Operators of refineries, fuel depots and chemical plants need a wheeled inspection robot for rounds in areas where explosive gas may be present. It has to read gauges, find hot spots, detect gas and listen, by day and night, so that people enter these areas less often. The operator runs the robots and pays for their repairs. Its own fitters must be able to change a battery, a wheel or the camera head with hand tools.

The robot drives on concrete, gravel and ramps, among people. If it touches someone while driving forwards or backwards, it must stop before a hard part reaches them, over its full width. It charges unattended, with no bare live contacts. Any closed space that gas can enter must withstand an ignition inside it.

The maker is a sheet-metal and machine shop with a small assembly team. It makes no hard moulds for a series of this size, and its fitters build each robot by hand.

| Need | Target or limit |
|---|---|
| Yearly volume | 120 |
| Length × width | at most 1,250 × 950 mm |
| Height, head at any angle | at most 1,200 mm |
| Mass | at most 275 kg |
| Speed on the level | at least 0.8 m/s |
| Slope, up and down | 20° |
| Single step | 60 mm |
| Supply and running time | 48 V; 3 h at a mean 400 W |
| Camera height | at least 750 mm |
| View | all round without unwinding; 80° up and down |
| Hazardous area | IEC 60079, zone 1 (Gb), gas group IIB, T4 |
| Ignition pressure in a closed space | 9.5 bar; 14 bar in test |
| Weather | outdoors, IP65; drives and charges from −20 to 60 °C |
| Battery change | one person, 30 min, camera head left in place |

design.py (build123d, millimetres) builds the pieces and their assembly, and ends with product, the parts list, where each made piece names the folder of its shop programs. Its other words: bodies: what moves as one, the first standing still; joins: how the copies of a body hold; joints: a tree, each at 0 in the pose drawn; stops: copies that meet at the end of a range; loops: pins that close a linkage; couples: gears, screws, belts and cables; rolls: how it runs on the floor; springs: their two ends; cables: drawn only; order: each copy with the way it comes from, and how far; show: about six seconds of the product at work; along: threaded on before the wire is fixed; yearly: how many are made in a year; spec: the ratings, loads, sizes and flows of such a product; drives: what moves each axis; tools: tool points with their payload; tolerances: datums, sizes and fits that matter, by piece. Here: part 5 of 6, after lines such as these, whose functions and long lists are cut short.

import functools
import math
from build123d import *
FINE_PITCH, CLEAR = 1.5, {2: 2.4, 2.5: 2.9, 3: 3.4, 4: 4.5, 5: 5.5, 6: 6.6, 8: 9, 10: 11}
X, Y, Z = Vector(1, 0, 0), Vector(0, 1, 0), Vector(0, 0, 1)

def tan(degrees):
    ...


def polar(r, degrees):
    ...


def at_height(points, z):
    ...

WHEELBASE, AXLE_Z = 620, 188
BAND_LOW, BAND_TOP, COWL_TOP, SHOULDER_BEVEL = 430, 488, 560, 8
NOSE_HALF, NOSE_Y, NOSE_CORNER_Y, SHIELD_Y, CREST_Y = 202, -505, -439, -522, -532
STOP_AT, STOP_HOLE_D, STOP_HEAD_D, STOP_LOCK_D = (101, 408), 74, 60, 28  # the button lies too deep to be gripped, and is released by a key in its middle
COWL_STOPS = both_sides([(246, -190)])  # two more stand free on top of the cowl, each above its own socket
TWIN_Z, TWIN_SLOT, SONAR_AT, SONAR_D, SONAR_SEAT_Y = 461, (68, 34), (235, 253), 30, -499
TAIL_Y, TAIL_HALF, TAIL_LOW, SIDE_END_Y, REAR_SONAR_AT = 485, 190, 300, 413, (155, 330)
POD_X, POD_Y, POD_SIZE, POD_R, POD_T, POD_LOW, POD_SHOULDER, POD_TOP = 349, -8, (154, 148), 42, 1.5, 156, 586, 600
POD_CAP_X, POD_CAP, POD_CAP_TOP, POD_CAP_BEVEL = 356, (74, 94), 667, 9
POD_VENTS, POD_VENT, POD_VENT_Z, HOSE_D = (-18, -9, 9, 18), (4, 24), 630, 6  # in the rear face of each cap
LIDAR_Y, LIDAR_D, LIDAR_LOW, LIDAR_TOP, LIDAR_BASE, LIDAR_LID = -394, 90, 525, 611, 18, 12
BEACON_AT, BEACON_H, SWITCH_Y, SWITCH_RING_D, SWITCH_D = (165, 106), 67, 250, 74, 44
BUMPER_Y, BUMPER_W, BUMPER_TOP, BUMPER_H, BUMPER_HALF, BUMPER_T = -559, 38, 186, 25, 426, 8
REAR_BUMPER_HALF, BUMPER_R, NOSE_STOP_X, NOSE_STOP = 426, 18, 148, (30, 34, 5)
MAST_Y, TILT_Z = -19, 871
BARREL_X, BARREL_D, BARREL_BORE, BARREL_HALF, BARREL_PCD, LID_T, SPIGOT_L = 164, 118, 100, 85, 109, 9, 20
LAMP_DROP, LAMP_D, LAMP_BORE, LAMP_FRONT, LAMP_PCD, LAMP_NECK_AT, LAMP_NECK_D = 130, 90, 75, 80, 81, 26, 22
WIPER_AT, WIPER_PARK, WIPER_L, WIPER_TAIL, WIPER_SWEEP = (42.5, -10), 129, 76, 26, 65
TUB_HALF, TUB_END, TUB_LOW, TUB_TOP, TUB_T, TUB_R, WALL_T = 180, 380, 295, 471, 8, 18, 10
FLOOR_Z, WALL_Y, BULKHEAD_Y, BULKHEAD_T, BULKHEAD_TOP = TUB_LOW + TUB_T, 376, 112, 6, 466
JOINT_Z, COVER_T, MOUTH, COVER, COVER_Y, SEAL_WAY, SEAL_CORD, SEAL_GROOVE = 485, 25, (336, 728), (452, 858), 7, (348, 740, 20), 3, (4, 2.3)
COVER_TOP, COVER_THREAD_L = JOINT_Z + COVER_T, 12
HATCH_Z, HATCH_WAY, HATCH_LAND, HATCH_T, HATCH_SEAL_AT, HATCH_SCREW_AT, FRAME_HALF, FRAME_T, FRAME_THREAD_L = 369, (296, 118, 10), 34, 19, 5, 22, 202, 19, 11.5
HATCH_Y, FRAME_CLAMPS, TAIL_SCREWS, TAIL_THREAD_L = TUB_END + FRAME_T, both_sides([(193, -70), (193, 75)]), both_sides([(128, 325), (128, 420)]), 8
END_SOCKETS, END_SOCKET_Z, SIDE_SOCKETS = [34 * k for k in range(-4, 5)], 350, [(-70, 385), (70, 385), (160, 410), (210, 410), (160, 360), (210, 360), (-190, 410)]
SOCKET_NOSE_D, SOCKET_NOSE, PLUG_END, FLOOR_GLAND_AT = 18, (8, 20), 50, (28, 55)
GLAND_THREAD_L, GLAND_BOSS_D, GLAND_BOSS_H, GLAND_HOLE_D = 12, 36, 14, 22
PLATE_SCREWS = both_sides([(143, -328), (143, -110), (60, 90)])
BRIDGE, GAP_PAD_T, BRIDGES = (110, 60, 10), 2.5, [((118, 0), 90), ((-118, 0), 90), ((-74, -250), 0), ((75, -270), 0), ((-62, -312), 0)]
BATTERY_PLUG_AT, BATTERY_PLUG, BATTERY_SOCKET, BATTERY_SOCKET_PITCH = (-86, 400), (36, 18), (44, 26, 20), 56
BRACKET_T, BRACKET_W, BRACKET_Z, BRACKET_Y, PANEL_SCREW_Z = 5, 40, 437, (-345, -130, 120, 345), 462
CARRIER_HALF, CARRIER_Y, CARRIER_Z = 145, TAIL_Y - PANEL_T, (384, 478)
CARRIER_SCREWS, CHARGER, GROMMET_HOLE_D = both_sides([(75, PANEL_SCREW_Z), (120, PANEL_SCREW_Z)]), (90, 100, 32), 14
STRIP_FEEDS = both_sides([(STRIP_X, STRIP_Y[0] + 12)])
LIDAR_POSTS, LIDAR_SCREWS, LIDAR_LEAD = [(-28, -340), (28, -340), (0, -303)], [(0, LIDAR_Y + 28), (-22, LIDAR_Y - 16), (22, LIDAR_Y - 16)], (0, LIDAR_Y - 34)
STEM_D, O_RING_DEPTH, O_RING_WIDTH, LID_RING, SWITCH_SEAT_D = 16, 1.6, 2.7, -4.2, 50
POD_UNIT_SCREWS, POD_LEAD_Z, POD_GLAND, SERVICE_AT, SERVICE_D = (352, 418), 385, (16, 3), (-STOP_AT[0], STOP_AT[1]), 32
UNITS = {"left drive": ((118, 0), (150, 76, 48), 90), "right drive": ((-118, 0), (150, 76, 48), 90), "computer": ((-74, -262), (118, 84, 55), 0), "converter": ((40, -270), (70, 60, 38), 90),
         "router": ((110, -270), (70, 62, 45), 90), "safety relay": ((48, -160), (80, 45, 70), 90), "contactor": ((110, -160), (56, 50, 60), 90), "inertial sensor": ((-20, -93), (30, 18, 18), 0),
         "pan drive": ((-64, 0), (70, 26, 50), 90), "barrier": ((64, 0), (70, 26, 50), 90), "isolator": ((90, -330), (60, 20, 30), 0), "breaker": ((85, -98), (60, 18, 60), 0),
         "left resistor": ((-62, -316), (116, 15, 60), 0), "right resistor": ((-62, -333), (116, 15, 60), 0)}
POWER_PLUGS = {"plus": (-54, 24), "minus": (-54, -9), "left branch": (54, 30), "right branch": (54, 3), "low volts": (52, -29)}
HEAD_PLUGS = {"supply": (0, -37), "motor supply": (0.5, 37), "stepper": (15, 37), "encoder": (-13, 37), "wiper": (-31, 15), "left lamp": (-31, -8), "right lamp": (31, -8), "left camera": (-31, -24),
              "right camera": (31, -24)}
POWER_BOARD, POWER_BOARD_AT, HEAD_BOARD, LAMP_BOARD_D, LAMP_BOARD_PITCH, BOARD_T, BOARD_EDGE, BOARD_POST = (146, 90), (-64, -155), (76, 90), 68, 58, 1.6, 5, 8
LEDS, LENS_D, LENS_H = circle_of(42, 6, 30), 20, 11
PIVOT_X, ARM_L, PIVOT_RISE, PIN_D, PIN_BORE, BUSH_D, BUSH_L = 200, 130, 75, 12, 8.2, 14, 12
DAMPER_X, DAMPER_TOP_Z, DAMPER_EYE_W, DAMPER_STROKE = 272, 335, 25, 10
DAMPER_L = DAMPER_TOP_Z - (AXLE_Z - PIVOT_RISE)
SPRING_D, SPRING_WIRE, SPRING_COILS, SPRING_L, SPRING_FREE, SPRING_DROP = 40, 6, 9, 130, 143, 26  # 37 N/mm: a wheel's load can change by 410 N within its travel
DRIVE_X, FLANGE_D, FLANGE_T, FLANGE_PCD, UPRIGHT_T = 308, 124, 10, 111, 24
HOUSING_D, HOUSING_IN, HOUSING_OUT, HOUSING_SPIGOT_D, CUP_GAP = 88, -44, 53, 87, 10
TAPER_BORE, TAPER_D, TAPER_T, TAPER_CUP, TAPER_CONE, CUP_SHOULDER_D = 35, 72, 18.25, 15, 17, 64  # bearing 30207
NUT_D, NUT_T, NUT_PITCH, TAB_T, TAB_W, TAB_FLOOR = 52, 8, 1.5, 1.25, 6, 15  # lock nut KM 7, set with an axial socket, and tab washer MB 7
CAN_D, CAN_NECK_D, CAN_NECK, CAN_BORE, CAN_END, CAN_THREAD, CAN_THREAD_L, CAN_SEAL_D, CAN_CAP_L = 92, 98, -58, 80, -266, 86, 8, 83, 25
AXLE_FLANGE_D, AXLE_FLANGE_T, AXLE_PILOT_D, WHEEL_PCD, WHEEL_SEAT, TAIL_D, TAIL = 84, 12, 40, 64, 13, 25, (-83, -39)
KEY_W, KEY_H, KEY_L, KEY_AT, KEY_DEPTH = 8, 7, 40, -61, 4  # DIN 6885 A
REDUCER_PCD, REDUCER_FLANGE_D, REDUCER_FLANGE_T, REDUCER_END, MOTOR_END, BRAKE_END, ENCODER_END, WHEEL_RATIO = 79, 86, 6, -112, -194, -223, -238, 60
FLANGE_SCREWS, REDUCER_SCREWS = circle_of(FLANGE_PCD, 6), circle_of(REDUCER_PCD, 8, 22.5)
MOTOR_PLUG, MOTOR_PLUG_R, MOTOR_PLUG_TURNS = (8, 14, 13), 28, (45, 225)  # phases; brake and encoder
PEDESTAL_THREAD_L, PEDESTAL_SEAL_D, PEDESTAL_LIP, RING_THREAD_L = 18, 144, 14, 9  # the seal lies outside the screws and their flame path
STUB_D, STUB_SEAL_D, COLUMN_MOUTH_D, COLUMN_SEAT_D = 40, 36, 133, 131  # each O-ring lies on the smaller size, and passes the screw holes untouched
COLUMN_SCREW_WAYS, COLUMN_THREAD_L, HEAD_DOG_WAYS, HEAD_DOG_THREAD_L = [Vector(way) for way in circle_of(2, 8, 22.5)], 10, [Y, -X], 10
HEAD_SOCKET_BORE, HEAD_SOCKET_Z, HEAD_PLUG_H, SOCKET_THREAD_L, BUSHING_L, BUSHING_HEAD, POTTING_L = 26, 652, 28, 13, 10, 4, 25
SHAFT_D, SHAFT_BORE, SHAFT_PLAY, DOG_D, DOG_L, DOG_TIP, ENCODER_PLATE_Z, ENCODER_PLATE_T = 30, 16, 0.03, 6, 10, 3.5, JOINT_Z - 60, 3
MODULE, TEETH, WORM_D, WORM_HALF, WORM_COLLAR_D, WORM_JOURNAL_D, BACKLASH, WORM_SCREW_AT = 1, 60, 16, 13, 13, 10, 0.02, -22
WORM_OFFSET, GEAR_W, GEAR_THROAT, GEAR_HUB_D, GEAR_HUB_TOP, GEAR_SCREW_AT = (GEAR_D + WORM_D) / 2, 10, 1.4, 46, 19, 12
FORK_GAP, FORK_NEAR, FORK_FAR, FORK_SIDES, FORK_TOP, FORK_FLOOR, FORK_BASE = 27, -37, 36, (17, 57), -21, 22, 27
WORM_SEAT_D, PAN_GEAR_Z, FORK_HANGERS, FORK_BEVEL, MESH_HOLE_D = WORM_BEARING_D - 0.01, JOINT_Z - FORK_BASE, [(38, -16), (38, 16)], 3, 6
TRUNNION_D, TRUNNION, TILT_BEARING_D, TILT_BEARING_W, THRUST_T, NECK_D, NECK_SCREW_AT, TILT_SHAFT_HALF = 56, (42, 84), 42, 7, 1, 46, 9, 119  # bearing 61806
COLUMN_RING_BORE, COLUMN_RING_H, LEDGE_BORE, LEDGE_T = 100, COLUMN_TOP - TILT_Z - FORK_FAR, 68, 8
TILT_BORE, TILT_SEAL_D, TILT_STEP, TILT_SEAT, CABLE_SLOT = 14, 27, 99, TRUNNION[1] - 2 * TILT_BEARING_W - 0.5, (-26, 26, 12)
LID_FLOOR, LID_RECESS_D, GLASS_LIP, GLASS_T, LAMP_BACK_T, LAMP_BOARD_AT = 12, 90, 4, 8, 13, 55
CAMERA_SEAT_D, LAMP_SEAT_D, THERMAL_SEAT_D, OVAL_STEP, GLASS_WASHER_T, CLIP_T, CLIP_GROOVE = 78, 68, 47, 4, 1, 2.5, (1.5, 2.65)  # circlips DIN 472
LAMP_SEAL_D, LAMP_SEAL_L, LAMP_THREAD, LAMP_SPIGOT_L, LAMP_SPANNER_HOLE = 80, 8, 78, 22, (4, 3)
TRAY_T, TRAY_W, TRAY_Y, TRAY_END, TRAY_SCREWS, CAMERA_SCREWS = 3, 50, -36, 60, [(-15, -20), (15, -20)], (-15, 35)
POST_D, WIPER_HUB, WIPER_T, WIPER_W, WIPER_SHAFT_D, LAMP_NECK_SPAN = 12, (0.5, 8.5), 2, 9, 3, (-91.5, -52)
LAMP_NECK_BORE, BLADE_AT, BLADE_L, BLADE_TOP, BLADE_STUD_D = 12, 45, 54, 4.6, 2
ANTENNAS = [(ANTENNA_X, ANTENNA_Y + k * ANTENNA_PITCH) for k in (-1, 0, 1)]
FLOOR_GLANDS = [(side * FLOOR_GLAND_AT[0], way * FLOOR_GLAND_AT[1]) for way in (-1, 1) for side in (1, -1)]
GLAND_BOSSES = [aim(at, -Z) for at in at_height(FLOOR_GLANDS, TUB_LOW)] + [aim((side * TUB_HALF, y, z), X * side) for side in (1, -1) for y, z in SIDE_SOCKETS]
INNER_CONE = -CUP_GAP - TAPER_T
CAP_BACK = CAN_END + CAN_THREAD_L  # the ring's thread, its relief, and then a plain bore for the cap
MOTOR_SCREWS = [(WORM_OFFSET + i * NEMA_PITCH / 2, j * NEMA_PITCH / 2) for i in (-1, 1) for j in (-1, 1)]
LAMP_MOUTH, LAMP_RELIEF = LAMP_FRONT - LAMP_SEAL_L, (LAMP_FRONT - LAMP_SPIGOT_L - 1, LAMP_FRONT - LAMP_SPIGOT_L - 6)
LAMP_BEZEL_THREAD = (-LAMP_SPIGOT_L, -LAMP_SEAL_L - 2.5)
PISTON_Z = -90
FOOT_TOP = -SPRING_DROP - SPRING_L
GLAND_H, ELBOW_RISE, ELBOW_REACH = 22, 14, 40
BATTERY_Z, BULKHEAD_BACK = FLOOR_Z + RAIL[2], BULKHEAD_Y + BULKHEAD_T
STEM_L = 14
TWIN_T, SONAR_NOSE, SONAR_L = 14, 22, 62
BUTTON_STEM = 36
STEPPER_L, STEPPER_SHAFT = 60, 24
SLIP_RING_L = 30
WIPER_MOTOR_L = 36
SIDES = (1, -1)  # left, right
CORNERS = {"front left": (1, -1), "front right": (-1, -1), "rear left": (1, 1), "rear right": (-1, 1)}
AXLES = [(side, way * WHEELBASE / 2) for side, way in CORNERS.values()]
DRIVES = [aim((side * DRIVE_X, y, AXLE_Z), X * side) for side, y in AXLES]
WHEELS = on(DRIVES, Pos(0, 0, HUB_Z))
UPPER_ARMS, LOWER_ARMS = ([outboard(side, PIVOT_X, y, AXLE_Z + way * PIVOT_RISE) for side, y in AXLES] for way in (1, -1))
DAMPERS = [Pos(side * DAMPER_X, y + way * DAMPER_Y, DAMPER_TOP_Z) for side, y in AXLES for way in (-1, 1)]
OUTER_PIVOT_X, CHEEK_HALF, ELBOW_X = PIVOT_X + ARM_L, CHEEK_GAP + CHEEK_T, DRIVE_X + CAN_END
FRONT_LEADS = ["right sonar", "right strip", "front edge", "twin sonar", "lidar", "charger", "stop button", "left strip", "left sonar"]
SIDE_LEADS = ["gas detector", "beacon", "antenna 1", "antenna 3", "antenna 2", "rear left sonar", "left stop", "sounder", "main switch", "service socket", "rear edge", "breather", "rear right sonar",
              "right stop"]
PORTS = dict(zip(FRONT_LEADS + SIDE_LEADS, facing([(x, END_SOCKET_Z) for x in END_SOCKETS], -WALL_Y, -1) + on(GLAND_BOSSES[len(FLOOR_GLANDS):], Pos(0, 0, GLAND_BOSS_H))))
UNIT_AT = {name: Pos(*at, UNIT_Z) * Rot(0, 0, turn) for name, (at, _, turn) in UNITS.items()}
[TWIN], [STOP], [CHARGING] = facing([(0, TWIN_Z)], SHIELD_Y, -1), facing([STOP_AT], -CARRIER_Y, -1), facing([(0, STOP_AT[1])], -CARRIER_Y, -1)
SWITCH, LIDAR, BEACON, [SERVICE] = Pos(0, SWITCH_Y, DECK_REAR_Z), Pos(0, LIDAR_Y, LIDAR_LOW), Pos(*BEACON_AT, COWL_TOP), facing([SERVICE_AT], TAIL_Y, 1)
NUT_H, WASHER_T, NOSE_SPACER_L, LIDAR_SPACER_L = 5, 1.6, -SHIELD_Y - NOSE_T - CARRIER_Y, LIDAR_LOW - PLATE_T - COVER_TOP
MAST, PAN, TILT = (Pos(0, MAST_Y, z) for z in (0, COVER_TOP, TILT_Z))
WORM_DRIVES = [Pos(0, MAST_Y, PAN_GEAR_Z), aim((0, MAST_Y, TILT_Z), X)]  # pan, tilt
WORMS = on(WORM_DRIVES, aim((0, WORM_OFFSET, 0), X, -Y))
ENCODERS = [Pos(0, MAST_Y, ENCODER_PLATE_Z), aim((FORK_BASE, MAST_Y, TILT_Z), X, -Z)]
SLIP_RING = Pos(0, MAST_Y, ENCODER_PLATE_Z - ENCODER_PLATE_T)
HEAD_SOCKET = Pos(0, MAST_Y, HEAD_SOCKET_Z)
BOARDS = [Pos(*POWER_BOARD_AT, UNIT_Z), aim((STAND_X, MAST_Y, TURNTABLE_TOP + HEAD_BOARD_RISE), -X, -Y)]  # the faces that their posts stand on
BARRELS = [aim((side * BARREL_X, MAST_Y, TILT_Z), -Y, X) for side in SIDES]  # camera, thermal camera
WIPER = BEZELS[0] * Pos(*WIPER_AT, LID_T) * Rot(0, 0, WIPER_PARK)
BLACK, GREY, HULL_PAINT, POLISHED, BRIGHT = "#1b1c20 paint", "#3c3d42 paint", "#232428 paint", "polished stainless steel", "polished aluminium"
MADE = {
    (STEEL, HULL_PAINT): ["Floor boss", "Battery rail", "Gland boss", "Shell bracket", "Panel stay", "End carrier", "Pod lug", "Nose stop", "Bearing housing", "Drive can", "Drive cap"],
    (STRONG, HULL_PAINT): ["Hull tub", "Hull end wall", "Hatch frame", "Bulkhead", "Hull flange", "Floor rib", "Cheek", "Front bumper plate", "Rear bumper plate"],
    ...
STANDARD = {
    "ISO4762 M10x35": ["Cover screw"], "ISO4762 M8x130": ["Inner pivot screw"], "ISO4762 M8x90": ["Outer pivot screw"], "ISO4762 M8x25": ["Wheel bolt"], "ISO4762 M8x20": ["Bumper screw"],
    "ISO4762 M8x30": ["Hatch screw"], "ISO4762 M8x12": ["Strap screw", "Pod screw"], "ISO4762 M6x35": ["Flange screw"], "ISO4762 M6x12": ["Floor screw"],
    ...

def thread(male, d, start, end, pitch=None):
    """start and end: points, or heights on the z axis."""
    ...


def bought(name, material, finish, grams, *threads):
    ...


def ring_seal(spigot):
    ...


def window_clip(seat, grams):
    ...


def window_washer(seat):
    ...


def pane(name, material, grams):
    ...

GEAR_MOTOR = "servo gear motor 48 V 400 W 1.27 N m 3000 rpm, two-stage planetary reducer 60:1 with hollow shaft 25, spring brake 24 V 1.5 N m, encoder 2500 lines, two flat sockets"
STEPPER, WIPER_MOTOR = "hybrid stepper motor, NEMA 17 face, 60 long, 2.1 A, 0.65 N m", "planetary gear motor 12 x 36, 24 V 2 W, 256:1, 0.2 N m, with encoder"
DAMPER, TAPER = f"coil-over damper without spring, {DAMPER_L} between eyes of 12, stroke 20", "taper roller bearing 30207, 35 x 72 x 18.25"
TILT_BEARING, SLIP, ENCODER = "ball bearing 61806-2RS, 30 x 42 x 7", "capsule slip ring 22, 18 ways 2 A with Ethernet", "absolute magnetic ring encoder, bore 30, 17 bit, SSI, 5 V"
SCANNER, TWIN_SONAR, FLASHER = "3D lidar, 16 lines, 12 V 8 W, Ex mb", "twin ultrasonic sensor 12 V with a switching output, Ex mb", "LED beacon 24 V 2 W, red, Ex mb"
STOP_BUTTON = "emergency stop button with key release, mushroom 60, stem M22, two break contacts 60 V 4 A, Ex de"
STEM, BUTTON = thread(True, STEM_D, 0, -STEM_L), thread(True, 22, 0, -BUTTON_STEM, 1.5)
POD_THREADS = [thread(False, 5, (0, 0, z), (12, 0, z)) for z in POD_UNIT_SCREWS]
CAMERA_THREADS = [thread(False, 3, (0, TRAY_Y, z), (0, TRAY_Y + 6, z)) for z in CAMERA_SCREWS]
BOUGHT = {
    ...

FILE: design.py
    "Taper bearing cup": bought(TAPER, "bearing steel 100Cr6", "ground steel", 106), "Taper bearing cone": bought(TAPER, "bearing steel 100Cr6", "ground steel", 214),
    "Shaft seal": bought("rotary shaft seal 45 x 62 x 7, type A, nbr", "rubber NBR", "black rubber", 22),
    "Bearing lock nut": bought("bearing lock nut KM 7, M35 x 1.5", "steel", "blackened steel", 66, thread(False, TAPER_BORE, 0, NUT_T, NUT_PITCH)),
    "Tab washer": bought("tab washer MB 7, DIN 5406", "steel", "steel", 10),
    "Axle key": bought(f"parallel key {KEY_W} x {KEY_H} x {KEY_L}, DIN 6885 A", "steel C45", "steel", 17),
    "Worm wheel": bought(f"throated worm wheel, module {MODULE}, {TEETH} teeth, for a single-start worm of {WORM_D}, bore {SHAFT_D} H7, with M6 in its hub", "phosphor bronze", "bronze", 305,
                         thread(False, DOG_D, (0, -GEAR_HUB_D / 2, GEAR_SCREW_AT), (0, -SHAFT_D / 2, GEAR_SCREW_AT))),
    "Wheel reducer": bought(GEAR_MOTOR, "steel", "blackened steel", 950), "Wheel reducer output": bought(GEAR_MOTOR, "steel", "steel", 750), "Wheel motor": bought(GEAR_MOTOR, "aluminium, iron and copper", "black paint", 950),
    "Wheel motor rotor": bought(GEAR_MOTOR, "steel and magnets", "steel", 450), "Wheel brake": bought(GEAR_MOTOR, "steel", "zinc steel", 380), "Wheel encoder": bought(GEAR_MOTOR, "PA6", "black plastic", 50),
    "Housing O-ring": ring_seal(HOUSING_SPIGOT_D), "Drive cap O-ring": ring_seal(CAN_SEAL_D), "Column O-ring": ring_seal(COLUMN_SEAT_D), "Column cap O-ring": ring_seal(COLUMN_RING_BORE),
    "Spindle O-ring": ring_seal(STUB_SEAL_D), "Neck O-ring": ring_seal(TILT_SEAL_D), "Wiper O-ring": bought(f"O-ring {WIPER_SHAFT_D} x 1, NBR 70", "rubber NBR", "black rubber", 0.02),
    "Pedestal O-ring": bought(f"O-ring {PEDESTAL_SEAL_D - SEAL_CORD} x {SEAL_CORD}, NBR 70", "rubber NBR", "black rubber", 4), "Barrel O-ring": ring_seal(BARREL_BORE), "Lamp O-ring": ring_seal(LAMP_SEAL_D),
    "Front safety edge": bought(f"safety edge 38 x 25 x {2 * BUMPER_HALF} on its rail, 8.2 kOhm, simple apparatus for Ex ia", "rubber EPDM on aluminium", "black rubber", 750),
    "Rear safety edge": bought(f"safety edge 38 x 25 x {2 * REAR_BUMPER_HALF} on its rail, 8.2 kOhm, simple apparatus for Ex ia", "rubber EPDM on aluminium", "black rubber", 750),
    "Earthing strap": bought("conductive earthing strap for vehicles, 22 x 4", "rubber EPDM", "black rubber", 30),
    "Gas detector": bought("flameproof gas detector with sampling pump, for methane and hydrogen sulphide, 24 V 5 W, RS-485", "aluminium", "blue paint", 1900, *POD_THREADS),
    "Sounder": bought("flameproof sounder with microphone, 24 V 10 W", "aluminium", "red paint", 1900, *POD_THREADS),
    "Charging receiver": bought("wireless charging receiver 54 V 10 A with enable input and CAN, potted, Ex mb", "PA6", "#2a2b2e plastic", 650),
    "Emergency stop button": bought(STOP_BUTTON, "PA6", "red plastic", 80, BUTTON), "Stop button lock": bought(STOP_BUTTON, "brass, nickel-plated", "#55584f paint", 15),
    "Main switch": bought("latching flush push switch 44, stem M22, 60 V 4 A, Ex de", "PA6", "#1b1c20 plastic", 45, BUTTON),
    "Service socket": bought("socket with screw cap, two poles 24 V 4 A, stem M22, Ex de", "PA6", "black plastic", 50, BUTTON),
    "Button nut": bought("panel nut M22 x 1.5", "stainless steel 316", "stainless steel", 10, thread(False, 22, 0, NUT_H, 1.5)), "Grommet": bought(f"rubber grommet for a hole of {GROMMET_HOLE_D} in a wall of {BRACKET_T}", "rubber EPDM", "black rubber", 2),
    "Twin ultrasonic sensor": bought(TWIN_SONAR, "PA6", "black plastic", 30, STEM), "Twin transducer": bought(TWIN_SONAR, "aluminium", "aluminium", 8),
    "Ultrasonic sensor": bought("ultrasonic sensor M30 x 1.5, 24 V, with a switching output, Ex mb", "stainless steel 316", POLISHED, 150, thread(True, SONAR_D, SONAR_NOSE, SONAR_NOSE - SONAR_L, 1.5)),
    "Sensor nut": bought("panel nut M30 x 1.5", "stainless steel 316", POLISHED, 16, thread(False, SONAR_D, 0, NUT_H, 1.5)),
    "Stem nut": bought("panel nut M16 x 1.5", "stainless steel 316", "stainless steel", 8, thread(False, STEM_D, 0, NUT_H)),
    "Antenna": bought("rod antenna for 5G and Wi-Fi, Ex ia, stem M16", "glass fibre", "#dfe3e8 paint", 110, STEM),
    "Beacon base": bought(FLASHER, "stainless steel 316", POLISHED, 70, STEM), "Beacon dome": bought(FLASHER, "PC", "#6e1a1e plastic", 45),
    "Light strip": bought("potted LED strip 24 V 5 W, red, Ex mb", "PC", "#b3121c plastic", 25),
    "Lidar base": bought(SCANNER, "aluminium", BRIGHT, 240, *[thread(False, 5, (x, y - LIDAR_Y, 0), (x, y - LIDAR_Y, 9)) for x, y in LIDAR_SCREWS]),
    "Lidar window": bought(SCANNER, "PC", "#0c8f98 plastic", 470), "Lidar lid": bought(SCANNER, "aluminium", BRIGHT, 120),
    "Stepper motor": bought(STEPPER, "aluminium, iron and copper", "black paint", 380, *[thread(False, 3, (y - WORM_OFFSET, z, 0), (y - WORM_OFFSET, z, -4.5)) for y, z in MOTOR_SCREWS]),
    "Stepper rotor": bought(STEPPER, "steel and magnets", "steel", 120),
    "Encoder ring": bought(ENCODER, "aluminium", "aluminium", 40), "Encoder reader": bought(ENCODER, "PA6", "black plastic", 14),
    "Slip ring": bought(SLIP, "PA6", "black plastic", 14), "Slip ring rotor": bought(SLIP, "PA6", "black plastic", 12),
    "Tilt bearing outer ring": bought(TILT_BEARING, "bearing steel 100Cr6", "ground steel", 14), "Tilt bearing inner ring": bought(TILT_BEARING, "bearing steel 100Cr6", "ground steel", 12),
    "Tilt seal": bought("rotary shaft seal 30 x 42 x 7, type A, nbr", "rubber NBR", "black rubber", 9),
    "Thrust washer": bought("PTFE thrust washer 30 x 52 x 1", "PTFE", "black plastic", 3),
    "Camera window": pane("stepped sight glass 74 x 12, toughened", "glass", 138), "Lamp window": pane("stepped sight glass 63 x 12, toughened", "glass", 103),
    "Thermal window": pane("germanium window 47 x 8, hard coated", "germanium", 73), "Oval window": pane("stepped oval sight glass 44 x 20 x 12, toughened", "glass", 28),
    "Camera window washer": window_washer(CAMERA_SEAT_D), "Camera window circlip": window_clip(CAMERA_SEAT_D, 22), "Lamp window washer": window_washer(LAMP_SEAT_D), "Lamp window circlip": window_clip(LAMP_SEAT_D, 19),
    "Lamp lens": bought(f"collimator lens {LENS_D} for a power LED, 15 degrees", "PC", "clear", 2.4),
    "Zoom camera": bought("zoom block camera 30x, 4 MP, 12 V 5 W, Ethernet", "aluminium", "black paint", 340, *CAMERA_THREADS),
    "Thermal camera": bought("thermal camera 640 x 512 with a wide-angle camera, 12 V 4 W, Ethernet", "aluminium", "black paint", 300, *CAMERA_THREADS),
    "Wiper motor": bought(WIPER_MOTOR, "steel", "steel", 24, thread(True, 6, -LID_T - SPIGOT_L, 6 - LID_T - SPIGOT_L)), "Wiper shaft": bought(WIPER_MOTOR, "stainless steel 303", "stainless steel", 4),
    "Wiper blade": bought(f"wiper blade {BLADE_L} long, with steel spine and rubber stud", "rubber EPDM", "black rubber", 2),
}
AXLE_THREAD = (TAIL[1], INNER_CONE + 2)
PIECES = {name: {"folder": name.lower().replace(" ", "_"), "material": material, "finish": finish} for (material, finish), names in MADE.items() for name in names}
# Every screw without a lock nut goes in with thread lock, and so do the drive caps' rings, the lamp bezels, the dampers' feet and the wiper motor; a screw that passes through ABS has a nylon patch instead.
# Bushes and lip seals are sold oversize for a bore of their nominal size, and are drawn as they sit in it
HIGH_TENSILE = ("Cover screw", "Cover washer", "Hatch screw", "Hatch washer", "Lid screw", "Wheel bolt", "Bumper screw", "Flange screw", "Reducer screw", "Pedestal screw", "Inner pivot screw", "Outer pivot screw", "Inner pivot nut",
                "Outer pivot nut", "Damper nut")  # screws 12.9, washers 300 HV; the other fasteners are A4-80
PIECES |= {name: {"bought": size, "finish": "ground steel" if "BEARING" in size else "zinc flake steel" if name in HIGH_TENSILE else "stainless steel"} for size, names in STANDARD.items() for name in names} | BOUGHT
PIECES["Drive can"]["threads"] = [thread(False, CAN_THREAD, CAN_END, CAP_BACK, FINE_PITCH)]
PIECES["Drive cap ring"]["threads"] = [thread(True, CAN_THREAD, CAN_END, CAP_BACK, FINE_PITCH)]
PIECES["Short lamp body"]["threads"] = PIECES["Long lamp body"]["threads"] = [thread(False, LAMP_THREAD, LAMP_MOUTH, LAMP_RELIEF[0], FINE_PITCH)]
PIECES["Lamp bezel"]["threads"] = [thread(True, LAMP_THREAD, *LAMP_BEZEL_THREAD, FINE_PITCH)]
PIECES["Wiper spring"]["flexible"] = True


def one(k, *names):
    """Copy k (from 0) of each of these pieces."""
    return [f"{name}-{k + 1}" for name in names]


def some(name, count, lot=0, first=0):
    """That many copies of a piece; lot counts such lots from the first copy on."""
    return [f"{name}-{first + lot * count + k + 1}" for k in range(count)]


def joined(how, base, *others):
    return [[other, base, how] for other in others]


def xyz(place):
    return [round(v, 3) for v in (place.position if isinstance(place, Location) else place)]


# ---------------------------------------------------------------- what moves, and what is joined
ARM_SWING = round(math.degrees(math.asin(DAMPER_STROKE / (DAMPER_X - PIVOT_X))), 1)
SWING = [-ARM_SWING, ARM_SWING]  # drives and dampers have no range of their own: the loops make them follow
bodies, joints, stops, loops, couples, springs, drives = {"hull": []}, [], [], [], [], [], []
joins = joined("weld", "Hull tub-1", "Hull end wall-1", "Hatch frame-1", "Bulkhead-1", "Hull flange-1", *some("Floor rib", 3), *some("Floor boss", len(PLATE_SCREWS)), *some("Battery rail", 2), *some("Cheek", 8),
               *some("Shell bracket", 8), *some("Panel stay", 4), *some("Pod lug", 4), *some("Gland boss", len(GLAND_BOSSES)))
joins += joined("weld", "Hull flange-1", "Hull end wall-1", "Hatch frame-1") + joined("weld", "Hull end wall-1", "End carrier-1") + joined("glue", "Battery hatch-1", *some("Battery pad", 2))
joins += joined("glue", "Equipment plate-1", *some("Heat bridge", len(BRIDGES))) + [[*one(k, "Gap pad", "Heat bridge"), "glue"] for k in range(len(BRIDGES))]
joins += joined("weld", "Front bumper plate-1", *some("Nose stop", 2)) + joined("glue", "Hull cover-1", *some("Cowl rest", 4))
joins += joined("glue", "Cowl-1", *some("Light strip", 2)) + joined("glue", "Deck cover-1", "Switch ring-1")


def hinge(name, base, at, axis, **more):
    return {"name": name, "type": "hinge", "on": base, "moves": name, "at": xyz(at), "axis": xyz(axis), **more}


def spindle_joins(k, housing, shaft):
    """The bearings, sleeve and seal of an axle or of the pan spindle."""
    return (joined("press", housing, *some("Taper bearing cup", 2, k), *one(k, "Flame sleeve")) + joined("press", *one(k, "Flame sleeve", "Shaft seal")) + joined("press", shaft, *some("Taper bearing cone", 2, k)))

for k, (corner, (side, y)) in enumerate(zip(CORNERS, AXLES)):
    lower, upper, drive, wheel, rotor = (f"{corner} {what}" for what in ("lower wishbone", "upper wishbone", "drive", "wheel", "rotor"))
    lift = Y * -side  # about this axis a wishbone lifts its wheel
    bodies[upper] = one(k, "Upper wishbone") + some("Wishbone bush", 2, 2 * k) + one(2 * k, "Outer pivot sleeve", "Outer pivot screw", "Outer pivot nut")
    bodies[lower] = one(k, "Lower wishbone") + some("Wishbone bush", 2, 2 * k + 1) + one(2 * k + 1, "Outer pivot sleeve", "Outer pivot screw", "Outer pivot nut") + some("Damper screw", 4, k)[1::2]
    bodies[drive] = (one(k, "Upright", "Bearing housing", "Flame sleeve", "Shaft seal", "Wheel reducer", "Wheel motor", "Wheel brake", "Wheel encoder", "Housing O-ring", "Drive can", "Drive cap O-ring", "Drive cap")
                     + one(k, "Drive cap ring", "Elbow gland", "Motor plug", "Signal plug") + some("Upright bush", 4, k) + some("Taper bearing cup", 2, k) + some("Reducer screw", len(REDUCER_SCREWS), k) + some("Flange screw", 6, k))
    bodies[wheel] = one(k, "Axle", "Tab washer", "Bearing lock nut", "Axle key", "Wheel reducer output", "Rim", "Tyre", "Hub cap") + some("Taper bearing cone", 2, k) + some("Wheel bolt", 6, k) + some("Hub cap screw", 6, k)
    bodies[rotor] = one(k, "Wheel motor rotor")
    outer = [Vector(side * OUTER_PIVOT_X, y, AXLE_Z + way * PIVOT_RISE) for way in (-1, 1)]
    joints += [hinge(lower, "hull", LOWER_ARMS[k], lift, range=SWING), hinge(upper, "hull", UPPER_ARMS[k], lift, range=SWING), hinge(drive, lower, outer[0], lift),
               hinge(wheel, drive, WHEELS[k], X), hinge(rotor, drive, DRIVES[k], X)]
    loops.append({"between": [upper, drive], "at": xyz(outer[1]), "axis": xyz(lift)})
    couples.append({"follows": rotor, "drive": wheel, "ratio": WHEEL_RATIO, "between": one(k, "Wheel motor rotor", "Wheel reducer output"), "unit": True})
    drives.append({"joint": wheel, "by": one(k, "Wheel motor", "Wheel motor rotor"), "rated": 68, "peak": 120, "speed": 300, "brake": True})
    stops += [{"joint": lower, "at": way * ARM_SWING, "between": one(2 * k, "Damper rod", "Damper body")} for way in (-1, 1)]
    joins += spindle_joins(k, *one(k, "Bearing housing", "Axle")) + joined("glue", *one(k, "Rim", "Tyre")) + joined("press", *one(k, "Upright"), *some("Upright bush", 4, k))
    joins += joined("press", *one(k, "Upper wishbone"), *some("Wishbone bush", 2, 2 * k)) + joined("press", *one(k, "Lower wishbone"), *some("Wishbone bush", 2, 2 * k + 1))
    joins += joined("snap", *one(k, "Wheel encoder", "Motor plug", "Signal plug"))
    for n in (2 * k, 2 * k + 1):
        damper, rod, top = f"damper {n + 1}", f"damper rod {n + 1}", DAMPERS[n].position
        bodies[damper], bodies[rod] = one(n, "Damper body"), one(n, "Damper rod", "Damper foot", "Bump rubber")
        joints += [hinge(damper, "hull", top, lift), {"name": rod, "type": "slide", "on": damper, "moves": rod, "at": xyz(top + Z * PISTON_Z), "axis": xyz(Z)}]
        loops.append({"between": [rod, lower], "at": xyz(top - Z * DAMPER_L), "axis": xyz(lift)})
        springs.append({"copy": f"Coil spring-{n + 1}", "from": [damper, xyz(top - Z * SPRING_DROP)], "to": [rod, xyz(top + Z * FOOT_TOP)]})


def worm_housing(k):
    return one(k, "Worm bracket", "Stepper motor") + some("Worm bearing outer ring", 2, k) + some("Stepper screw", 4, k)


bodies["pan"] = (one(0, "Pan spindle", "Turntable", "Worm wheel", "Dog screw", "Encoder ring", "Slip ring rotor", "Board stand", "Head board", "Column O-ring", "Column", "Column ring", "Column cap", "Column cap O-ring")
                 + ["Spindle O-ring-1", "Head socket-1", "Head plug-1", "Tab washer-5"] + some("Dog screw", 2, 2) + some("Worm bracket washer", 2)
                 + some("Taper bearing cone", 2, 4) + ["Bearing lock nut-5", "Encoder reader-2"] + worm_housing(1) + some("Worm bracket screw", 2) + some("Reader screw", 2, 1) + some("Board post", 4, 1)
                 + some("Board screw", 4, 1) + some("Stand screw, thread lock", 2) + some("Column screw", len(COLUMN_SCREW_WAYS)) + some("Lid screw", 4)
                 + [copy for k in (0, 1) for copy in one(k, "Trunnion", "Tilt bearing outer ring", "Tilt seal")])
bodies["tilt"] = (one(0, "Tilt shaft", "Camera barrel", "Thermal barrel", "Camera bezel", "Thermal bezel", "Camera window", "Thermal window", "Oval window", "Window guard", "Zoom camera", "Thermal camera", "Short lamp body",
                      "Long lamp body", "Wiper motor", "Wiper bush", "Wiper O-ring", "Camera window washer", "Camera window circlip", "Window retainer", "Guard ring")
                  + one(1, "Worm wheel", "Encoder ring") + some("Dog screw", 3, first=1) + some("Lid screw", 16, first=4) + some("Guard screw", 6) + some("Board screw", 4, 2) + some("Lamp lens", 2 * len(LEDS))
                  + [copy for name in ("Barrel O-ring", "Tray screw, thread lock", "Camera screw, thread lock", "Shade post", "Shade screw", "Retainer screw") for copy in some(name, 4)]
                  + [copy for k in (0, 1) for copy in one(k, "Tilt bearing inner ring", "Thrust washer", "Neck O-ring", "Barrel neck", "Barrel back", "Camera tray", "Sunshade", "Lamp neck", "Lamp gusset", "Lamp back", "Short lamp post",
                                                          "Long lamp post", "Line bushing", "Neck potting", "Lamp board", "Lamp bezel", "Lamp O-ring", "Lamp window", "Lamp window washer", "Lamp window circlip")])
bodies["wiper"] = one(0, "Wiper shaft", "Wiper hub", "Wiper set screw", "Wiper arm", "Wiper spring", "Wiper blade") + some("Wiper spring screw, thread lock", 2)
joints += [hinge("pan", "hull", PAN, Z), hinge("tilt", "pan", TILT, -X, range=[-90, 90]), hinge("wiper", "tilt", WIPER, -Y, range=[0, WIPER_SWEEP])]  # the head board ends both ranges, by the encoders
drives.append({"joint": "wiper", "by": one(0, "Wiper motor", "Wiper shaft"), "rated": 0.2, "peak": 0.3, "speed": 120})
joins += spindle_joins(4, "Pedestal-1", "Pan spindle-1") + joined("glue", "Pan spindle-1", "Encoder ring-1", "Slip ring rotor-1")  # with a retaining compound that heat lets go
joins += joined("weld", "Column-1", "Column ring-1", *some("Trunnion", 2)) + joined("glue", "Tilt shaft-1", "Encoder ring-2")
joins += joined("glue", "Camera bezel-1", "Camera window-1") + joined("glue", "Thermal bezel-1", "Thermal window-1", "Oval window-1") + joined("weld", "Wiper hub-1", "Wiper arm-1") + joined("snap", "Wiper spring-1", "Wiper blade-1")
joins += joined("snap", "Camera bezel-1", "Camera window circlip-1") + joined("press", "Camera bezel-1", "Wiper bush-1")
BARREL_NAMES, LAMP_NAMES = ("Camera barrel-1", "Thermal barrel-1"), ("Short lamp body-1", "Long lamp body-1")
for k, (axis, base, way, ratio, speed) in enumerate((("pan", "hull", X, TEETH, 30), ("tilt", "pan", Z, -TEETH, 40))):
    worm = f"{axis} worm"
    bodies[worm] = one(k, "Worm", "Stepper rotor", "Worm set screw") + some("Worm bearing inner ring", 2, k)
    joints.append(hinge(worm, base, WORMS[k], way))
    couples.append({"follows": worm, "drive": axis, "ratio": ratio, "between": one(k, "Worm", "Worm wheel")})
    drives.append({"joint": axis, "by": one(k, "Stepper motor", "Stepper rotor"), "rated": 8, "peak": 14, "speed": speed})
    joins += joined("press", *one(k, "Worm bracket"), *some("Worm bearing outer ring", 2, k)) + joined("press", *one(k, "Worm"), *some("Worm bearing inner ring", 2, k))
for k in (0, 1):
    joins += joined("glue", *one(k, "Lamp neck", "Neck potting"))
    joins += joined("weld", *one(k, "Pod sleeve"), *some("Pod ear", 2, k), *some("Pod rib", 2, k)) + joined("glue", *one(k, "Pod lid", "Pod sleeve", "Pod cap"))
    joins += joined("press", *one(k, "Trunnion", "Tilt bearing outer ring", "Tilt seal"))
    joins += joined("weld", BARREL_NAMES[k], *one(k, "Barrel neck", "Lamp neck"), *some("Shade post", 2, k)) + joined("weld", LAMP_NAMES[k], *one(k, "Lamp neck", "Lamp gusset", "Lamp back"))
    joins += joined("glue", *one(k, "Lamp bezel", "Lamp window")) + joined("snap", *one(k, "Lamp bezel", "Lamp window circlip")) + joined("glue", *one(k, "Lamp board"), *some("Lamp lens", len(LEDS), k))


# ---------------------------------------------------------------- cables
def cable(d, *way, finish="black rubber"):
    """A cable along these corners, each rounded to four diameters; a name among them says which body carries those after it."""
    body, corners = "hull", []
    for item in way:
        body = item if isinstance(item, str) else body
        corners += [] if isinstance(item, str) else [(body, Vector(item))]
    runs = [b[1] - a[1] for a, b in zip(corners, corners[1:])]
    through = [[corners[0][0], xyz(corners[0][1]), xyz(runs[0].normalized())]]
    for k, (before, after) in enumerate(zip(runs, runs[1:])):
        (body, corner), turn = corners[k + 1], before.get_angle(after)
        cut = min(4 * d * tan(turn / 2), before.length * (0.49 if k else 0.95), after.length * (0.49 if k < len(runs) - 2 else 0.95))
        through += [[body, xyz(corner + run.normalized() * cut * way), xyz(run.normalized())] for run, way in ((before, -1), (after, 1))[:1 + (turn > 1)]]
    return {"d": d, "finish": finish, "through": [*through, [corners[-1][0], xyz(corners[-1][1]), xyz(runs[-1].normalized())]]}


def spot(place, *point):
    return (place * Pos(*point)).position


def socket(name, along=0, across=0):
    """A socket on top of a unit on the equipment plate, or on the distribution board."""
    return spot(UNIT_AT[name], along, across, UNITS[name][1][2]) if name in UNITS else spot(BOARDS[0], *POWER_PLUGS[name], BOARD_POST + BOARD_T)


def down_to(end, z):
    return (end.X, end.Y, z), end


def link(d, start, end, z, **look):
    return cable(d, *down_to(start, z)[::-1], *down_to(end, z), **look)


def lead(name, d, *way, **look):
    """From what lies outside to the back of its plug."""
    return cable(d, *way, spot(PORTS[name], 0, 0, PLUG_END + 4 * d), spot(PORTS[name], 0, 0, PLUG_END), **look)


def ahead_of(name, d):
    return spot(PORTS[name], 0, 0, PLUG_END + 4 * d)


def tail(name, d, *way, **look):
    """From the back of a socket up the hull's wall to a lane of its own, and on that way; from the battery's bay it passes over the bulkhead."""
    start = spot(PORTS[name], 0, 0, -GLAND_THREAD_L)
    if name in FRONT_LEADS:
        lane = 412 + 5 * FRONT_LEADS.index(name)
        inside = [(start.X, start.Y + 14, start.Z), (start.X, start.Y + 14, lane)]
    else:
        x, lane = math.copysign(TUB_HALF - 17 - 3 * (SIDE_LEADS.index(name) % len(SIDE_SOCKETS)), start.X), BULKHEAD_TOP + 9
        inside = [(x, start.Y, start.Z), (x, start.Y, lane)] + [(x, PAST_PAN_DRIVE, lane)] * (way[0].Y < PAST_PAN_DRIVE < start.Y)
    return cable(d, start, *inside, (*tuple(way[0])[:2], lane), *way, **look)


def beside(name, d, x, z):
    """Along the hull's side at that x and height, to a side plug."""
    turn = ahead_of(name, d)
    return [(math.copysign(x, turn.X), turn.Y + 40, z), (turn.X, turn.Y, z)][:1 + (z != turn.Z)]


def from_tail(name, d, *start, **look):
    """In a loop beside the hatch, long enough to lay the tail aside, and over the cheeks to its plug."""
    x, y = math.copysign(FRAME_HALF + 10, start[-1][0]), start[-1][1]
    loop = [(x, y, start[-1][2]), *[(x, y, 250), (x * 1.2, y - 8, 250)] * (start[-1][2] > 250), (x * 1.2, y - 8, 410), (x * 1.25, 380, 410)]
    return lead(name, d, *start, *loop, *beside(name, d, 265, 410), **look)


def battery_pole(x, z, out=0):
    return Vector(BATTERY_PLUG_AT[0] + x, BULKHEAD_BACK - BATTERY_SOCKET[2] - out, BATTERY_PLUG_AT[1] + z)


def to_wheel(k, side, y):
    x, gland_y = FLOOR_GLANDS[k]
    driver = socket("left drive" if side > 0 else "right drive", gland_y)
    outlet, drive, elbow = y - math.copysign(ELBOW_REACH, y), f"{list(CORNERS)[k]} drive", DRIVE_X + CAN_END - ELBOW_RISE
    floor, outer = CAN_END + GLAND_THREAD_L, MOTOR_PLUG_R + 4
    level = (floor + ENCODER_END) / 2

    def inside(d, plug, *way, **look):
        return cable(d, drive, *[spot(DRIVES[k] * Rot(0, 0, MOTOR_PLUG_TURNS[plug]), *point) for point in way], **look)

    def core(plug, pole, r):
        loop = [(*polar(r, angle), level) for angle in (270, 210, 150, 90, 50)]
        return inside(2.5, plug, (2.6 * pole, -1.5, floor), (2.6 * pole, -1.5, level), *loop, (MOTOR_PLUG_R, 4 * pole, level), (MOTOR_PLUG_R, 4 * pole, ENCODER_END), finish="orange rubber")

    return [cable(10, *down_to(driver, 408)[::-1], (x, gland_y, 408), (x, gland_y, AXLE_Z - 25), (x, y / 2, AXLE_Z - 25), drive, (side * elbow, outlet - math.copysign(45, y), AXLE_Z), (side * elbow, outlet, AXLE_Z),
                  finish="orange rubber"),
            *[core(0, pole, 31 - 3 * pole) for pole in (-1, 0, 1)], *[core(1, pole, 23.5 - 1.5 * pole) for pole in (-1, 1)],
            inside(6, 0, (outer, 0, BRAKE_END), (outer, 0, MOTOR_END)), inside(2.5, 1, (outer, 0, BRAKE_END), (outer, 0, MOTOR_END - 5.5), (24, 0, MOTOR_END - 5.5))]


def head_plug(name, out=0):
    return spot(BOARDS[1], *HEAD_PLUGS[name], BOARD_POST + BOARD_T + out)


def to_barrel(d, k, plug, across, *inside):
    """From the head board up through the slot of the tilt shaft to the line bushing in its end, and from there on that way in the barrel."""
    side, out = SIDES[k], head_plug(plug, 40)
    x, y = CABLE_SLOT[0] + 3 * side, MAST_Y + across
    return [cable(d, "pan", head_plug(plug), out, (out.X, out.Y, TILT_Z - 110), (x, y + 22, TILT_Z - 60), "tilt", (x, y, TILT_Z - 32), (x, y, TILT_Z), (side * (TILT_SHAFT_HALF - BUSHING_L), y, TILT_Z)),
            cable(d, "tilt", (side * (TILT_SHAFT_HALF + BUSHING_HEAD), y, TILT_Z), *[spot(BARRELS[k], side * px, py, pz) for px, py, pz in inside])]


def to_lamp(k, plug):
    way = [(-32, 0, 3.8), (-32, -31, 16), (-22, -42, LAMP_NECK_AT), (0, -42, LAMP_NECK_AT), (0, -LAMP_DROP, LAMP_NECK_AT), (0, -LAMP_DROP, LAMP_BOARD_AT)]
    return to_barrel(2.5, k, plug, -3.8, *way)


def down_side(name, d, start, low):
    """From under the cowl over the hull's edge, and down to a side plug."""
    turn = ahead_of(name, d)
    return lead(name, d, *start, (turn.X, start[-1][1], low), (turn.X, turn.Y, low))


STEM_END, SONAR_BACK, EDGE_BACK, PAST_PAN_DRIVE = COWL_TOP - STEM_L, SONAR_L - SONAR_NOSE, (-BUMPER_Y - BUMPER_W, BUMPER_TOP - 14), -85
UNDER_COWL, BEHIND_NOSE, BEHIND_HATCH = COVER_TOP + 18, -WALL_Y - PLUG_END - 16, HATCH_Y + HATCH_T + 14
# 48 V, 53 A: battery with its 100 A fuse > distribution board. For each servo driver a 40 A fuse > one pole of the contactor (21 A rated, 35 A peak); a 10 A fuse > converter. These fuses blow only when a unit has failed.
# Braking: over 56 V each servo driver's chopper switches its resistor in. Together they take 920 W; the way down 20 degrees at full speed gives 760 W, and their thermal switches slow the robot.
# 54 V, 10 A: charging receiver > the battery's own charge port, which has no path to the bus. The battery enables the receiver, and only while the main switch is on; the switch also works the battery's
# contactor, so that nothing outside the battery is live when it is off, on the dock too. Below 5 deg C the battery warms itself before it takes charge.
# Battery and receiver report charge, current and temperatures to the computer on CAN.
# 24 V, 10 A: converter > circuit breaker, which the computer resets. 3 A: through two paired ways of the slip ring, the head board's logic, cameras and lamps. 3 A: through the safety relay and two more,
# the tilt and wiper motors. 5 A: through the safety relay, contactor, brakes and pan motor. 3 A: barrier, the computer's outputs, and the logic of safety relay, pan driver and servo drivers.
# 12 V, 5 A: converter > computer, router, lidar, inertial sensor.
# Stop buttons, and safety edges through their barrier: safety relay. Its five contacts feed the contactor's coil, each servo driver's torque enable and brake supply, the pan driver's motor supply,
# and through the slip ring the tilt and wiper motors' supply. It also reads the wheels' encoders and the ultrasonic sensors' switching outputs, and trips above 0.1 m/s with anything within 300;
# from full speed that stop takes 125. It reports to the computer, which resets it and may mute one edge to creep back from it.
# Service socket: 24 V from outside to the servo drivers' release inputs opens the brakes, to tow a dead robot.
# Wheel motors (12 A, 30 A peak), brakes and encoders: one channel of a servo driver and one hybrid cable each; its cores have a loop in the can, to plug them with the cap held off.
# Pan stepper (2.1 A) and its encoder: pan driver. They and the slip ring have loops, to plug them with the cover held 200 up.
# Tilt stepper (2.1 A), its encoder, wiper, lamps and cameras: head board, on RS-485 from the computer, with slack to draw the turntable out. The head's plug hangs out under it, and goes on before it is lowered.
# Lidar, and antennas through their isolator: router. Ultrasonic sensors, gas detector, sounder, beacon and light strips: computer.
# The cameras' Ethernet pairs come from the router through the slip ring and run on in the cameras' cables; they pass the head board, where both are drawn to end
RED, BLUE, POD_WALL = {"finish": "red rubber"}, {"finish": "blue rubber"}, POD_X - POD_SIZE[0] / 2 + POD_T
HOSE_X, SONAR_LEADS = POD_WALL + 60, {"right sonar": (-50, -28), "left sonar": (18, -20), "twin sonar": (-34, -12), "rear right sonar": (-26, -4), "rear left sonar": (-18, 4)}  # sockets on computer and safety relay
cables = [
    *[cable(9, battery_pole(x, -5), battery_pole(x, -5, 130), (BATTERY_PLUG_AT[0] + x, -80, 420), *down_to(socket(stud), 420), **look) for x, stud, look in ((-4, "plus", RED), (-15, "minus", {}))],
    link(9, socket("left branch"), socket("contactor", 10), 440, **RED), link(9, socket("right branch"), socket("contactor", -19), 440, **RED), link(9, socket("contactor", 19), socket("left drive", -20), 425, **RED),
    cable(9, *down_to(socket("contactor", -9), 425)[::-1], (-118, -100, 425), *down_to(socket("right drive", -20), 425), **RED),
    *[link(6, socket(f"{side} drive", -64), socket(f"{side} resistor", 40 * way), 446) for side, way in (("left", 1), ("right", -1))],
    link(5, socket("low volts"), socket("converter"), 400, **RED), link(5, socket("converter", 20), socket("breaker", -22), 418, **RED),
    link(4, socket("converter", -12), socket("computer", 50), 400), link(4, socket("converter", -24), socket("router", -24), 395), link(5, socket("breaker", -14), socket("safety relay", -32), 412),
    link(4, socket("breaker", -6), socket("pan drive", -28), 404), link(4, socket("breaker", 2), socket("computer", -6), 424), link(4, socket("computer", 42), socket("router", -16), 404, **BLUE),
    link(3, socket("computer", 34), socket("inertial sensor"), 396), link(4, socket("computer", 26), socket("pan drive", -16), 402), link(4, socket("pan drive", -6), socket("right drive", 10), 392),
    link(4, socket("right drive", 24), socket("left drive", 24), 384), link(4, socket("right drive", 42), socket("left drive", 42), 384),
    cable(4, battery_pole(6, 7), battery_pole(6, 7, 200), *down_to(socket("computer", -22), BATTERY_PLUG_AT[1] + 7), **BLUE),
    *[link(4, socket("safety relay", along), socket(*to), z) for along, to, z in ((-24, ("computer", -2), 414), (-8, ("contactor", 0), 408), (0, ("right drive", -34), 412), (8, ("pan drive", 4), 408),
                                                                              (24, ("left drive", -34), 412), (32, ("barrier", -24), 412), (20, ("right drive", -42), 418), (28, ("left drive", -42), 418))],
    *[link(4, socket("isolator", 8 * k - 22), socket("router", 8 * k), 384 + 6 * k) for k in range(len(ANTENNAS))],
    *[way for k, (side, y) in enumerate(AXLES) for way in to_wheel(k, side, y)],

    *[tail(name, 3, socket(unit, along)) for name, places in SONAR_LEADS.items() for unit, along in zip(("computer", "safety relay"), places)],
    *[tail(name, 4, socket(*to)) for name, *to in (("left strip", "computer", -46), ("right strip", "computer", -42), ("lidar", "router", -8), ("stop button", "safety relay", -16), ("beacon", "computer", -10),
                                                  ("gas detector", "computer", 10), ("sounder", "computer", 2), ("service socket", "right drive", 36), ("left stop", "safety relay", 12, -6.5), ("right stop", "safety relay", 12, -2.5))],
    tail("front edge", 4, socket("barrier", -8), **BLUE), tail("rear edge", 4, Vector(56, PAST_PAN_DRIVE - 5, 400), *down_to(socket("barrier", 8), 400), **BLUE),
    *[tail(f"antenna {k + 1}", 4, socket("isolator", 8 * k + 6)) for k in range(len(ANTENNAS))],
    tail("charger", 4.5, battery_pole(14, 5, 230), battery_pole(14, 5), **RED), tail("main switch", 4, battery_pole(-12, 8, 30), battery_pole(-12, 8)),

    *[lead(f"{name} sonar", 4, (side * SONAR_AT[0], SONAR_SEAT_Y + SONAR_BACK, SONAR_AT[1]), *[(side * SONAR_AT[0], BEHIND_NOSE, z) for z in (SONAR_AT[1], END_SOCKET_Z)]) for name, side in zip(("left", "right"), SIDES)],
    *[lead(f"{name} strip", 4, (x, y, COWL_TOP), (x, y, UNDER_COWL), (side * 235, y, UNDER_COWL), (side * 235, y, 460), *[(side * 235, BEHIND_NOSE, z) for z in (460, 372)], (side * END_SOCKETS[-2], BEHIND_NOSE, 372))
      for name, side, (x, y) in zip(("left", "right"), SIDES, STRIP_FEEDS)],
    lead("front edge", 4, (END_SOCKETS[2], -EDGE_BACK[0], EDGE_BACK[1]), (END_SOCKETS[2], BEHIND_NOSE, EDGE_BACK[1]), **BLUE),
    lead("twin sonar", 4, (0, SHIELD_Y + STEM_L, TWIN_Z), (0, -455, TWIN_Z), (END_SOCKETS[3], BEHIND_NOSE, 400)),
    lead("lidar", 6, (*LIDAR_LEAD, LIDAR_LOW), (*LIDAR_LEAD, 440), (-10, BEHIND_NOSE - 8, 400)),
    lead("charger", 6, (0, -CARRIER_Y, STOP_AT[1]), (0, -455, STOP_AT[1]), (END_SOCKETS[5] + 10, BEHIND_NOSE - 8, STOP_AT[1])),
    lead("stop button", 4, spot(STOP, 0, 0, -BUTTON_STEM), *[(x, -412, STOP_AT[1]) for x in (STOP_AT[0], END_SOCKETS[6])], (END_SOCKETS[6], BEHIND_NOSE, STOP_AT[1])),
    *[from_tail(f"rear {name} sonar", 4, *[(side * REAR_SONAR_AT[0], y, REAR_SONAR_AT[1]) for y in (TAIL_Y - SONAR_BACK, BEHIND_HATCH)]) for name, side in zip(("left", "right"), SIDES)],
    from_tail("service socket", 4, *[(SERVICE_AT[0], y, SERVICE_AT[1]) for y in (TAIL_Y - BUTTON_STEM, BEHIND_HATCH)]),
    from_tail("rear edge", 4, (END_SOCKETS[1], *EDGE_BACK), *[(END_SOCKETS[1], BEHIND_HATCH, z) for z in (EDGE_BACK[1], 230)], **BLUE),
    down_side("main switch", 4, [spot(SWITCH, 0, 0, -3 - BUTTON_STEM), *at_height([(0, SWITCH_Y), (110, SWITCH_Y), (110, 140)], UNDER_COWL)], UNDER_COWL),  # with a loop, to wire it with the deck held up
    down_side("beacon", 4, [(*BEACON_AT, z) for z in (STEM_END, UNDER_COWL)], UNDER_COWL),
    *[lead(f"{name} stop", 4, (x, y, COWL_TOP - BUTTON_STEM), (x, y, 480), (ahead_of(f"{name} stop", 4).X, y, 450)) for name, (x, y) in zip(("left", "right"), COWL_STOPS)],
    *[lead(f"antenna {k + 1}", 4, (*at, STEM_END), (*at, 448 + 8 * k), *beside(f"antenna {k + 1}", 4, at[0] + 6 * k, 448 + 8 * k)) for k, at in enumerate(ANTENNAS)],
    *[lead(name, 5, *[(side * x, y, z) for x, y, z in ((POD_WALL - POD_GLAND[1], POD_Y, POD_LEAD_Z), (215, POD_Y, POD_LEAD_Z), (215, POD_Y, 425), (264, SIDE_SOCKETS[0][0], 425))])
      for name, side in zip(("gas detector", "sounder"), SIDES)],
    cable(HOSE_D, (HOSE_X, POD_Y, POD_UNIT_SCREWS[1] + 25), (HOSE_X, POD_Y, 500), (POD_CAP_X, POD_Y, 570), (POD_CAP_X, POD_Y, POD_VENT_Z), (POD_CAP_X, POD_Y + POD_CAP[1] / 2 - 2, POD_VENT_Z)),  # the pump's hose

    cable(4, *down_to(socket("pan drive", 19), 400)[::-1], (-56, -190, 400), (-64, -190, PAN_GEAR_Z), spot(WORM_DRIVES[0], -64, WORM_OFFSET - 21.15, 0)),
    cable(3, spot(ENCODERS[0], 0, -45, 5), *[(x, -200, ENCODER_PLATE_Z + 5) for x in (0, -48)], (-48, -200, 390), *down_to(socket("pan drive", -22), 390)),
    *[cable(4, *down_to(start, 420)[::-1], (x, -215, 420), (x, -215, 464), (x, -100, 464), (x, -75, 360), *down_to(spot(SLIP_RING, x, 0, -SLIP_RING_L), 360), **look)
      for start, x, look in ((socket("computer", 14), -7.5, {}), (socket("breaker", 10), -2.5, {}), (socket("router", 26), 2.5, BLUE), (socket("safety relay", 16), 7.5, RED))],
    *[cable(5, "pan", spot(SLIP_RING, 0, y, 16), spot(HEAD_SOCKET, 0, y, -GLAND_THREAD_L)) for y in (3, -3)],
    *[cable(5, "pan", *[spot(HEAD_SOCKET, x, y, HEAD_PLUG_H - 4) for x in (-11, -34)], (-34, MAST_Y + 9 * y, 790), (-54, MAST_Y + 3 * y, 790), head_plug(plug, 66), head_plug(plug))
      for plug, y in (("supply", 3), ("motor supply", -3))],
    cable(4, "pan", head_plug("stepper"), head_plug("stepper", 54), *[(x, MAST_Y - WORM_OFFSET, TILT_Z + FORK_NEAR - STEPPER_L + 14) for x in (-42, -21.15)]),
    cable(3, "pan", head_plug("encoder"), head_plug("encoder", 22), *[(x, head_plug("encoder").Y, 790) for x in (-10, FORK_BASE + 5)], spot(ENCODERS[1], 45, -35, 5), spot(ENCODERS[1], 17.5, -35, 5)),
    *[way for k, side in enumerate(("left", "right")) for way in to_barrel(3.5, k, f"{side} camera", 0, (-TRAY_W / 2, 0, 0)) + to_lamp(k, f"{side} lamp")],
    *to_barrel(2.5, 0, "wiper", 3.8, (-32, 0, -3.8), (-32, 0, -55), (*WIPER_AT, -55), (*WIPER_AT, BARREL_HALF - SPIGOT_L - WIPER_MOTOR_L)),
]


# ---------------------------------------------------------------- order of assembly
def put(copies, *moves):
    """moves: from its place outward."""
    copies = [copies] if isinstance(copies, str) else copies
    if len(moves) > 1:
        return {"put": copies, "path": [xyz(move) for move in moves]}
    return {"put": copies, **({"from": xyz(moves[0].normalized()), "travel": round(moves[0].length)} if moves else {})}


def built(name, steps, *moves):
    """What is built on the bench and then put in as one."""
    return [{"group": name, "steps": steps}, put("@" + name, *moves)]


def ringed(copy, ring, way):
    return [put(copy), put(ring, way * 30)]


def spindle_steps(k, housing, shaft, out):
    outer, inner = (one(2 * k + n, "Taper bearing cup", "Taper bearing cone") for n in (0, 1))
    return [put(housing), put(outer, out * 70), put(one(k, "Flame sleeve"), out * 50), put(one(k, "Shaft seal"), out * 20), *shaft, put(inner, out * -120), put(one(k, "Tab washer"), out * -110),
            put(one(k, "Bearing lock nut"), out * -100)]


def corner_steps(k, side, y):
    out, end = X * side, Y * math.copysign(1, y)

    def bushed(copy, bushes, sleeves):
        return [put(copy), put(bushes[::2], end * 20), put(bushes[1::2], end * -20), put(sleeves, end * 110)]

    cap = [*ringed(*one(k, "Drive cap", "Drive cap O-ring"), out), put(one(k, "Drive cap ring"), out * -20), put(one(k, "Elbow gland"), out * -20)]
    drive = [*spindle_steps(k, *one(k, "Bearing housing"), [put(one(k, "Axle"), out * 150)], out), put(one(k, "Axle key"), Z * 20),
             put(one(k, "Wheel reducer", "Wheel reducer output", "Wheel motor", "Wheel motor rotor", "Wheel brake", "Wheel encoder"), out * -50), put(some("Reducer screw", len(REDUCER_SCREWS), k), out * -220),
             put(one(k, "Housing O-ring"), out * -250), put(one(k, "Drive can"), out * -270), put(one(k, "Motor plug", "Signal plug"), out * -50), *built(f"drive cap {k + 1}", cap, out * -40),
             *built(f"upright {k + 1}", bushed(*one(k, "Upright"), some("Upright bush", 4, k), some("Outer pivot sleeve", 2, k)), out * 80), put(some("Flange screw", 6, k), out * -300)]
    for n, (arm, way) in enumerate((("Upper wishbone", Z), ("Lower wishbone", -Z))):
        drive += built(f"{arm.lower()} {k + 1}", bushed(*one(k, arm), some("Wishbone bush", 2, 2 * k + n), one(2 * k + n, "Inner pivot sleeve")), way * 40)
    steps = built(f"corner {k + 1}", drive + [put(some("Outer pivot screw", 2, k), end * 110), put(some("Outer pivot nut", 2, k), end * -30)], out * 320)
    steps += [put(some("Inner pivot screw", 2, k), end * 150), put(some("Inner pivot nut", 2, k), end * -30)]
    for n, way in ((2 * k, -Y), (2 * k + 1, Y)):
        steps += built(f"damper {n + 1}", [put(one(n, "Damper body", "Damper rod")), put(one(n, "Bump rubber"), Z * -40), put(one(n, "Coil spring"), Z * -160), put(one(n, "Damper foot"), Z * -30)], way * 50)
        steps += [put(some("Damper screw", 2, n), way * 50), put(one(n, "Damper nut"), way * -20)]
    return steps


def worm_steps(k, along, across):
    """along: the worm's axis, away from its motor; across: toward the wheel."""
    near, far = (one(2 * k + n, "Worm bearing outer ring", "Worm bearing inner ring") for n in (0, 1))
    return [put(one(k, "Worm bracket")), put(far, along * -80), put(one(k, "Worm"), along * -80), put(near, along * -20), put(one(k, "Stepper motor", "Stepper rotor"), along * -40),
            put(some("Stepper screw", 4, k), along * 20, across * 60), put(one(k, "Worm set screw"), across * 30)]


def barrel_steps(k, side):
    bezel, inside, post_name = (("Camera bezel-1", "Zoom camera-1", "Short lamp post"), ("Thermal bezel-1", "Thermal camera-1", "Long lamp post"))[k]
    lamp = [put(LAMP_NAMES[k]), put(one(k, "Lamp back"), Y * 20), put(one(k, "Lamp neck"), Z * 20), put(one(k, "Lamp gusset"), Z * 30)]
    weldment = [put(BARREL_NAMES[k]), put(one(k, "Barrel neck"), X * -side * 30), put(some("Shade post", 2, k), Z * 20), *built(f"lamp {k + 1}", lamp, Z * -30)]
    back = [*ringed(*one(k, "Barrel back"), one(k + 2, "Barrel O-ring"), -Y), put(one(k, "Camera tray"), Y * -30), put(some("Tray screw, thread lock", 2, k), Y * -30), put(inside, Z * 30), put(some("Camera screw, thread lock", 2, k), Z * -20)]
    wiper = [*built("wiper arm", [put("Wiper arm-1"), put("Wiper hub-1", Y * 20)]), *built("wiper spring", [put("Wiper spring-1"), put("Wiper blade-1", Y * 20)], Y * 20),
             put(some("Wiper spring screw, thread lock", 2), Y * 20)]
    glazed = lambda window, n: [put(one(n, f"{window} window{part}"), Y * 30) for part in ("", " washer", " circlip")]
    front = ringed(bezel, one(k, "Barrel O-ring"), Y) + ([put("Wiper bush-1", Y * -30), *glazed("Camera", 0), put(one(0, "Wiper motor", "Wiper shaft"), Y * 50), put("Wiper O-ring-1", Y * -20), *built("wiper", wiper, Y * -20),
                                                          put("Wiper set screw-1", spot(WIPER, -20, 0, 0) - WIPER.position)] if k == 0 else
                                                         [put(["Oval window-1", "Thermal window-1"], Y * 40), put("Window retainer-1", Y * 30), put(some("Retainer screw", 4), Y * 30), put("Guard ring-1", Y * -20),
                                                          put("Window guard-1", Y * -20), put(some("Guard screw", 6), Y * -20)])
    return [put(one(k, "Thrust washer"), X * side * 40), put(one(k, "Neck O-ring"), X * side * 20), *built(f"barrel {k + 1}", weldment, X * side * 40),
            put(one(k + 2, "Dog screw"), Z * 60), {"put": one(k, "Neck potting"), "in_place": "poured"},
            *built(f"camera {k + 1}", back, Y * 200), put(some("Lid screw", 4, 3 + k), Y * 20), *built(f"bezel {k + 1}", front, Y * -80), put(some("Lid screw", 4, 1 + k), Y * -20),
            put(some(post_name, 2), Y * -160), *built(f"lamp board {k + 1}", [put(one(k, "Lamp board")), put(some("Lamp lens", len(LEDS), k), Y * -20)], Y * -60), put(some("Board screw", 2, 4 + k), Y * -60),
            *built(f"lamp bezel {k + 1}", [*ringed(*one(k, "Lamp bezel", "Lamp O-ring"), Y), *glazed("Lamp", k)], Y * -30),
            put(one(k, "Sunshade"), Z * 50), put(some("Shade screw", 2, k), Z * 20)]


def sonar_steps(lot, way):
    nuts = some("Sensor nut", 4, lot)
    return [put(some("Ultrasonic sensor", 2, lot), way * 70), put(nuts[::2], way * 40), put(nuts[1::2], way * -60)]
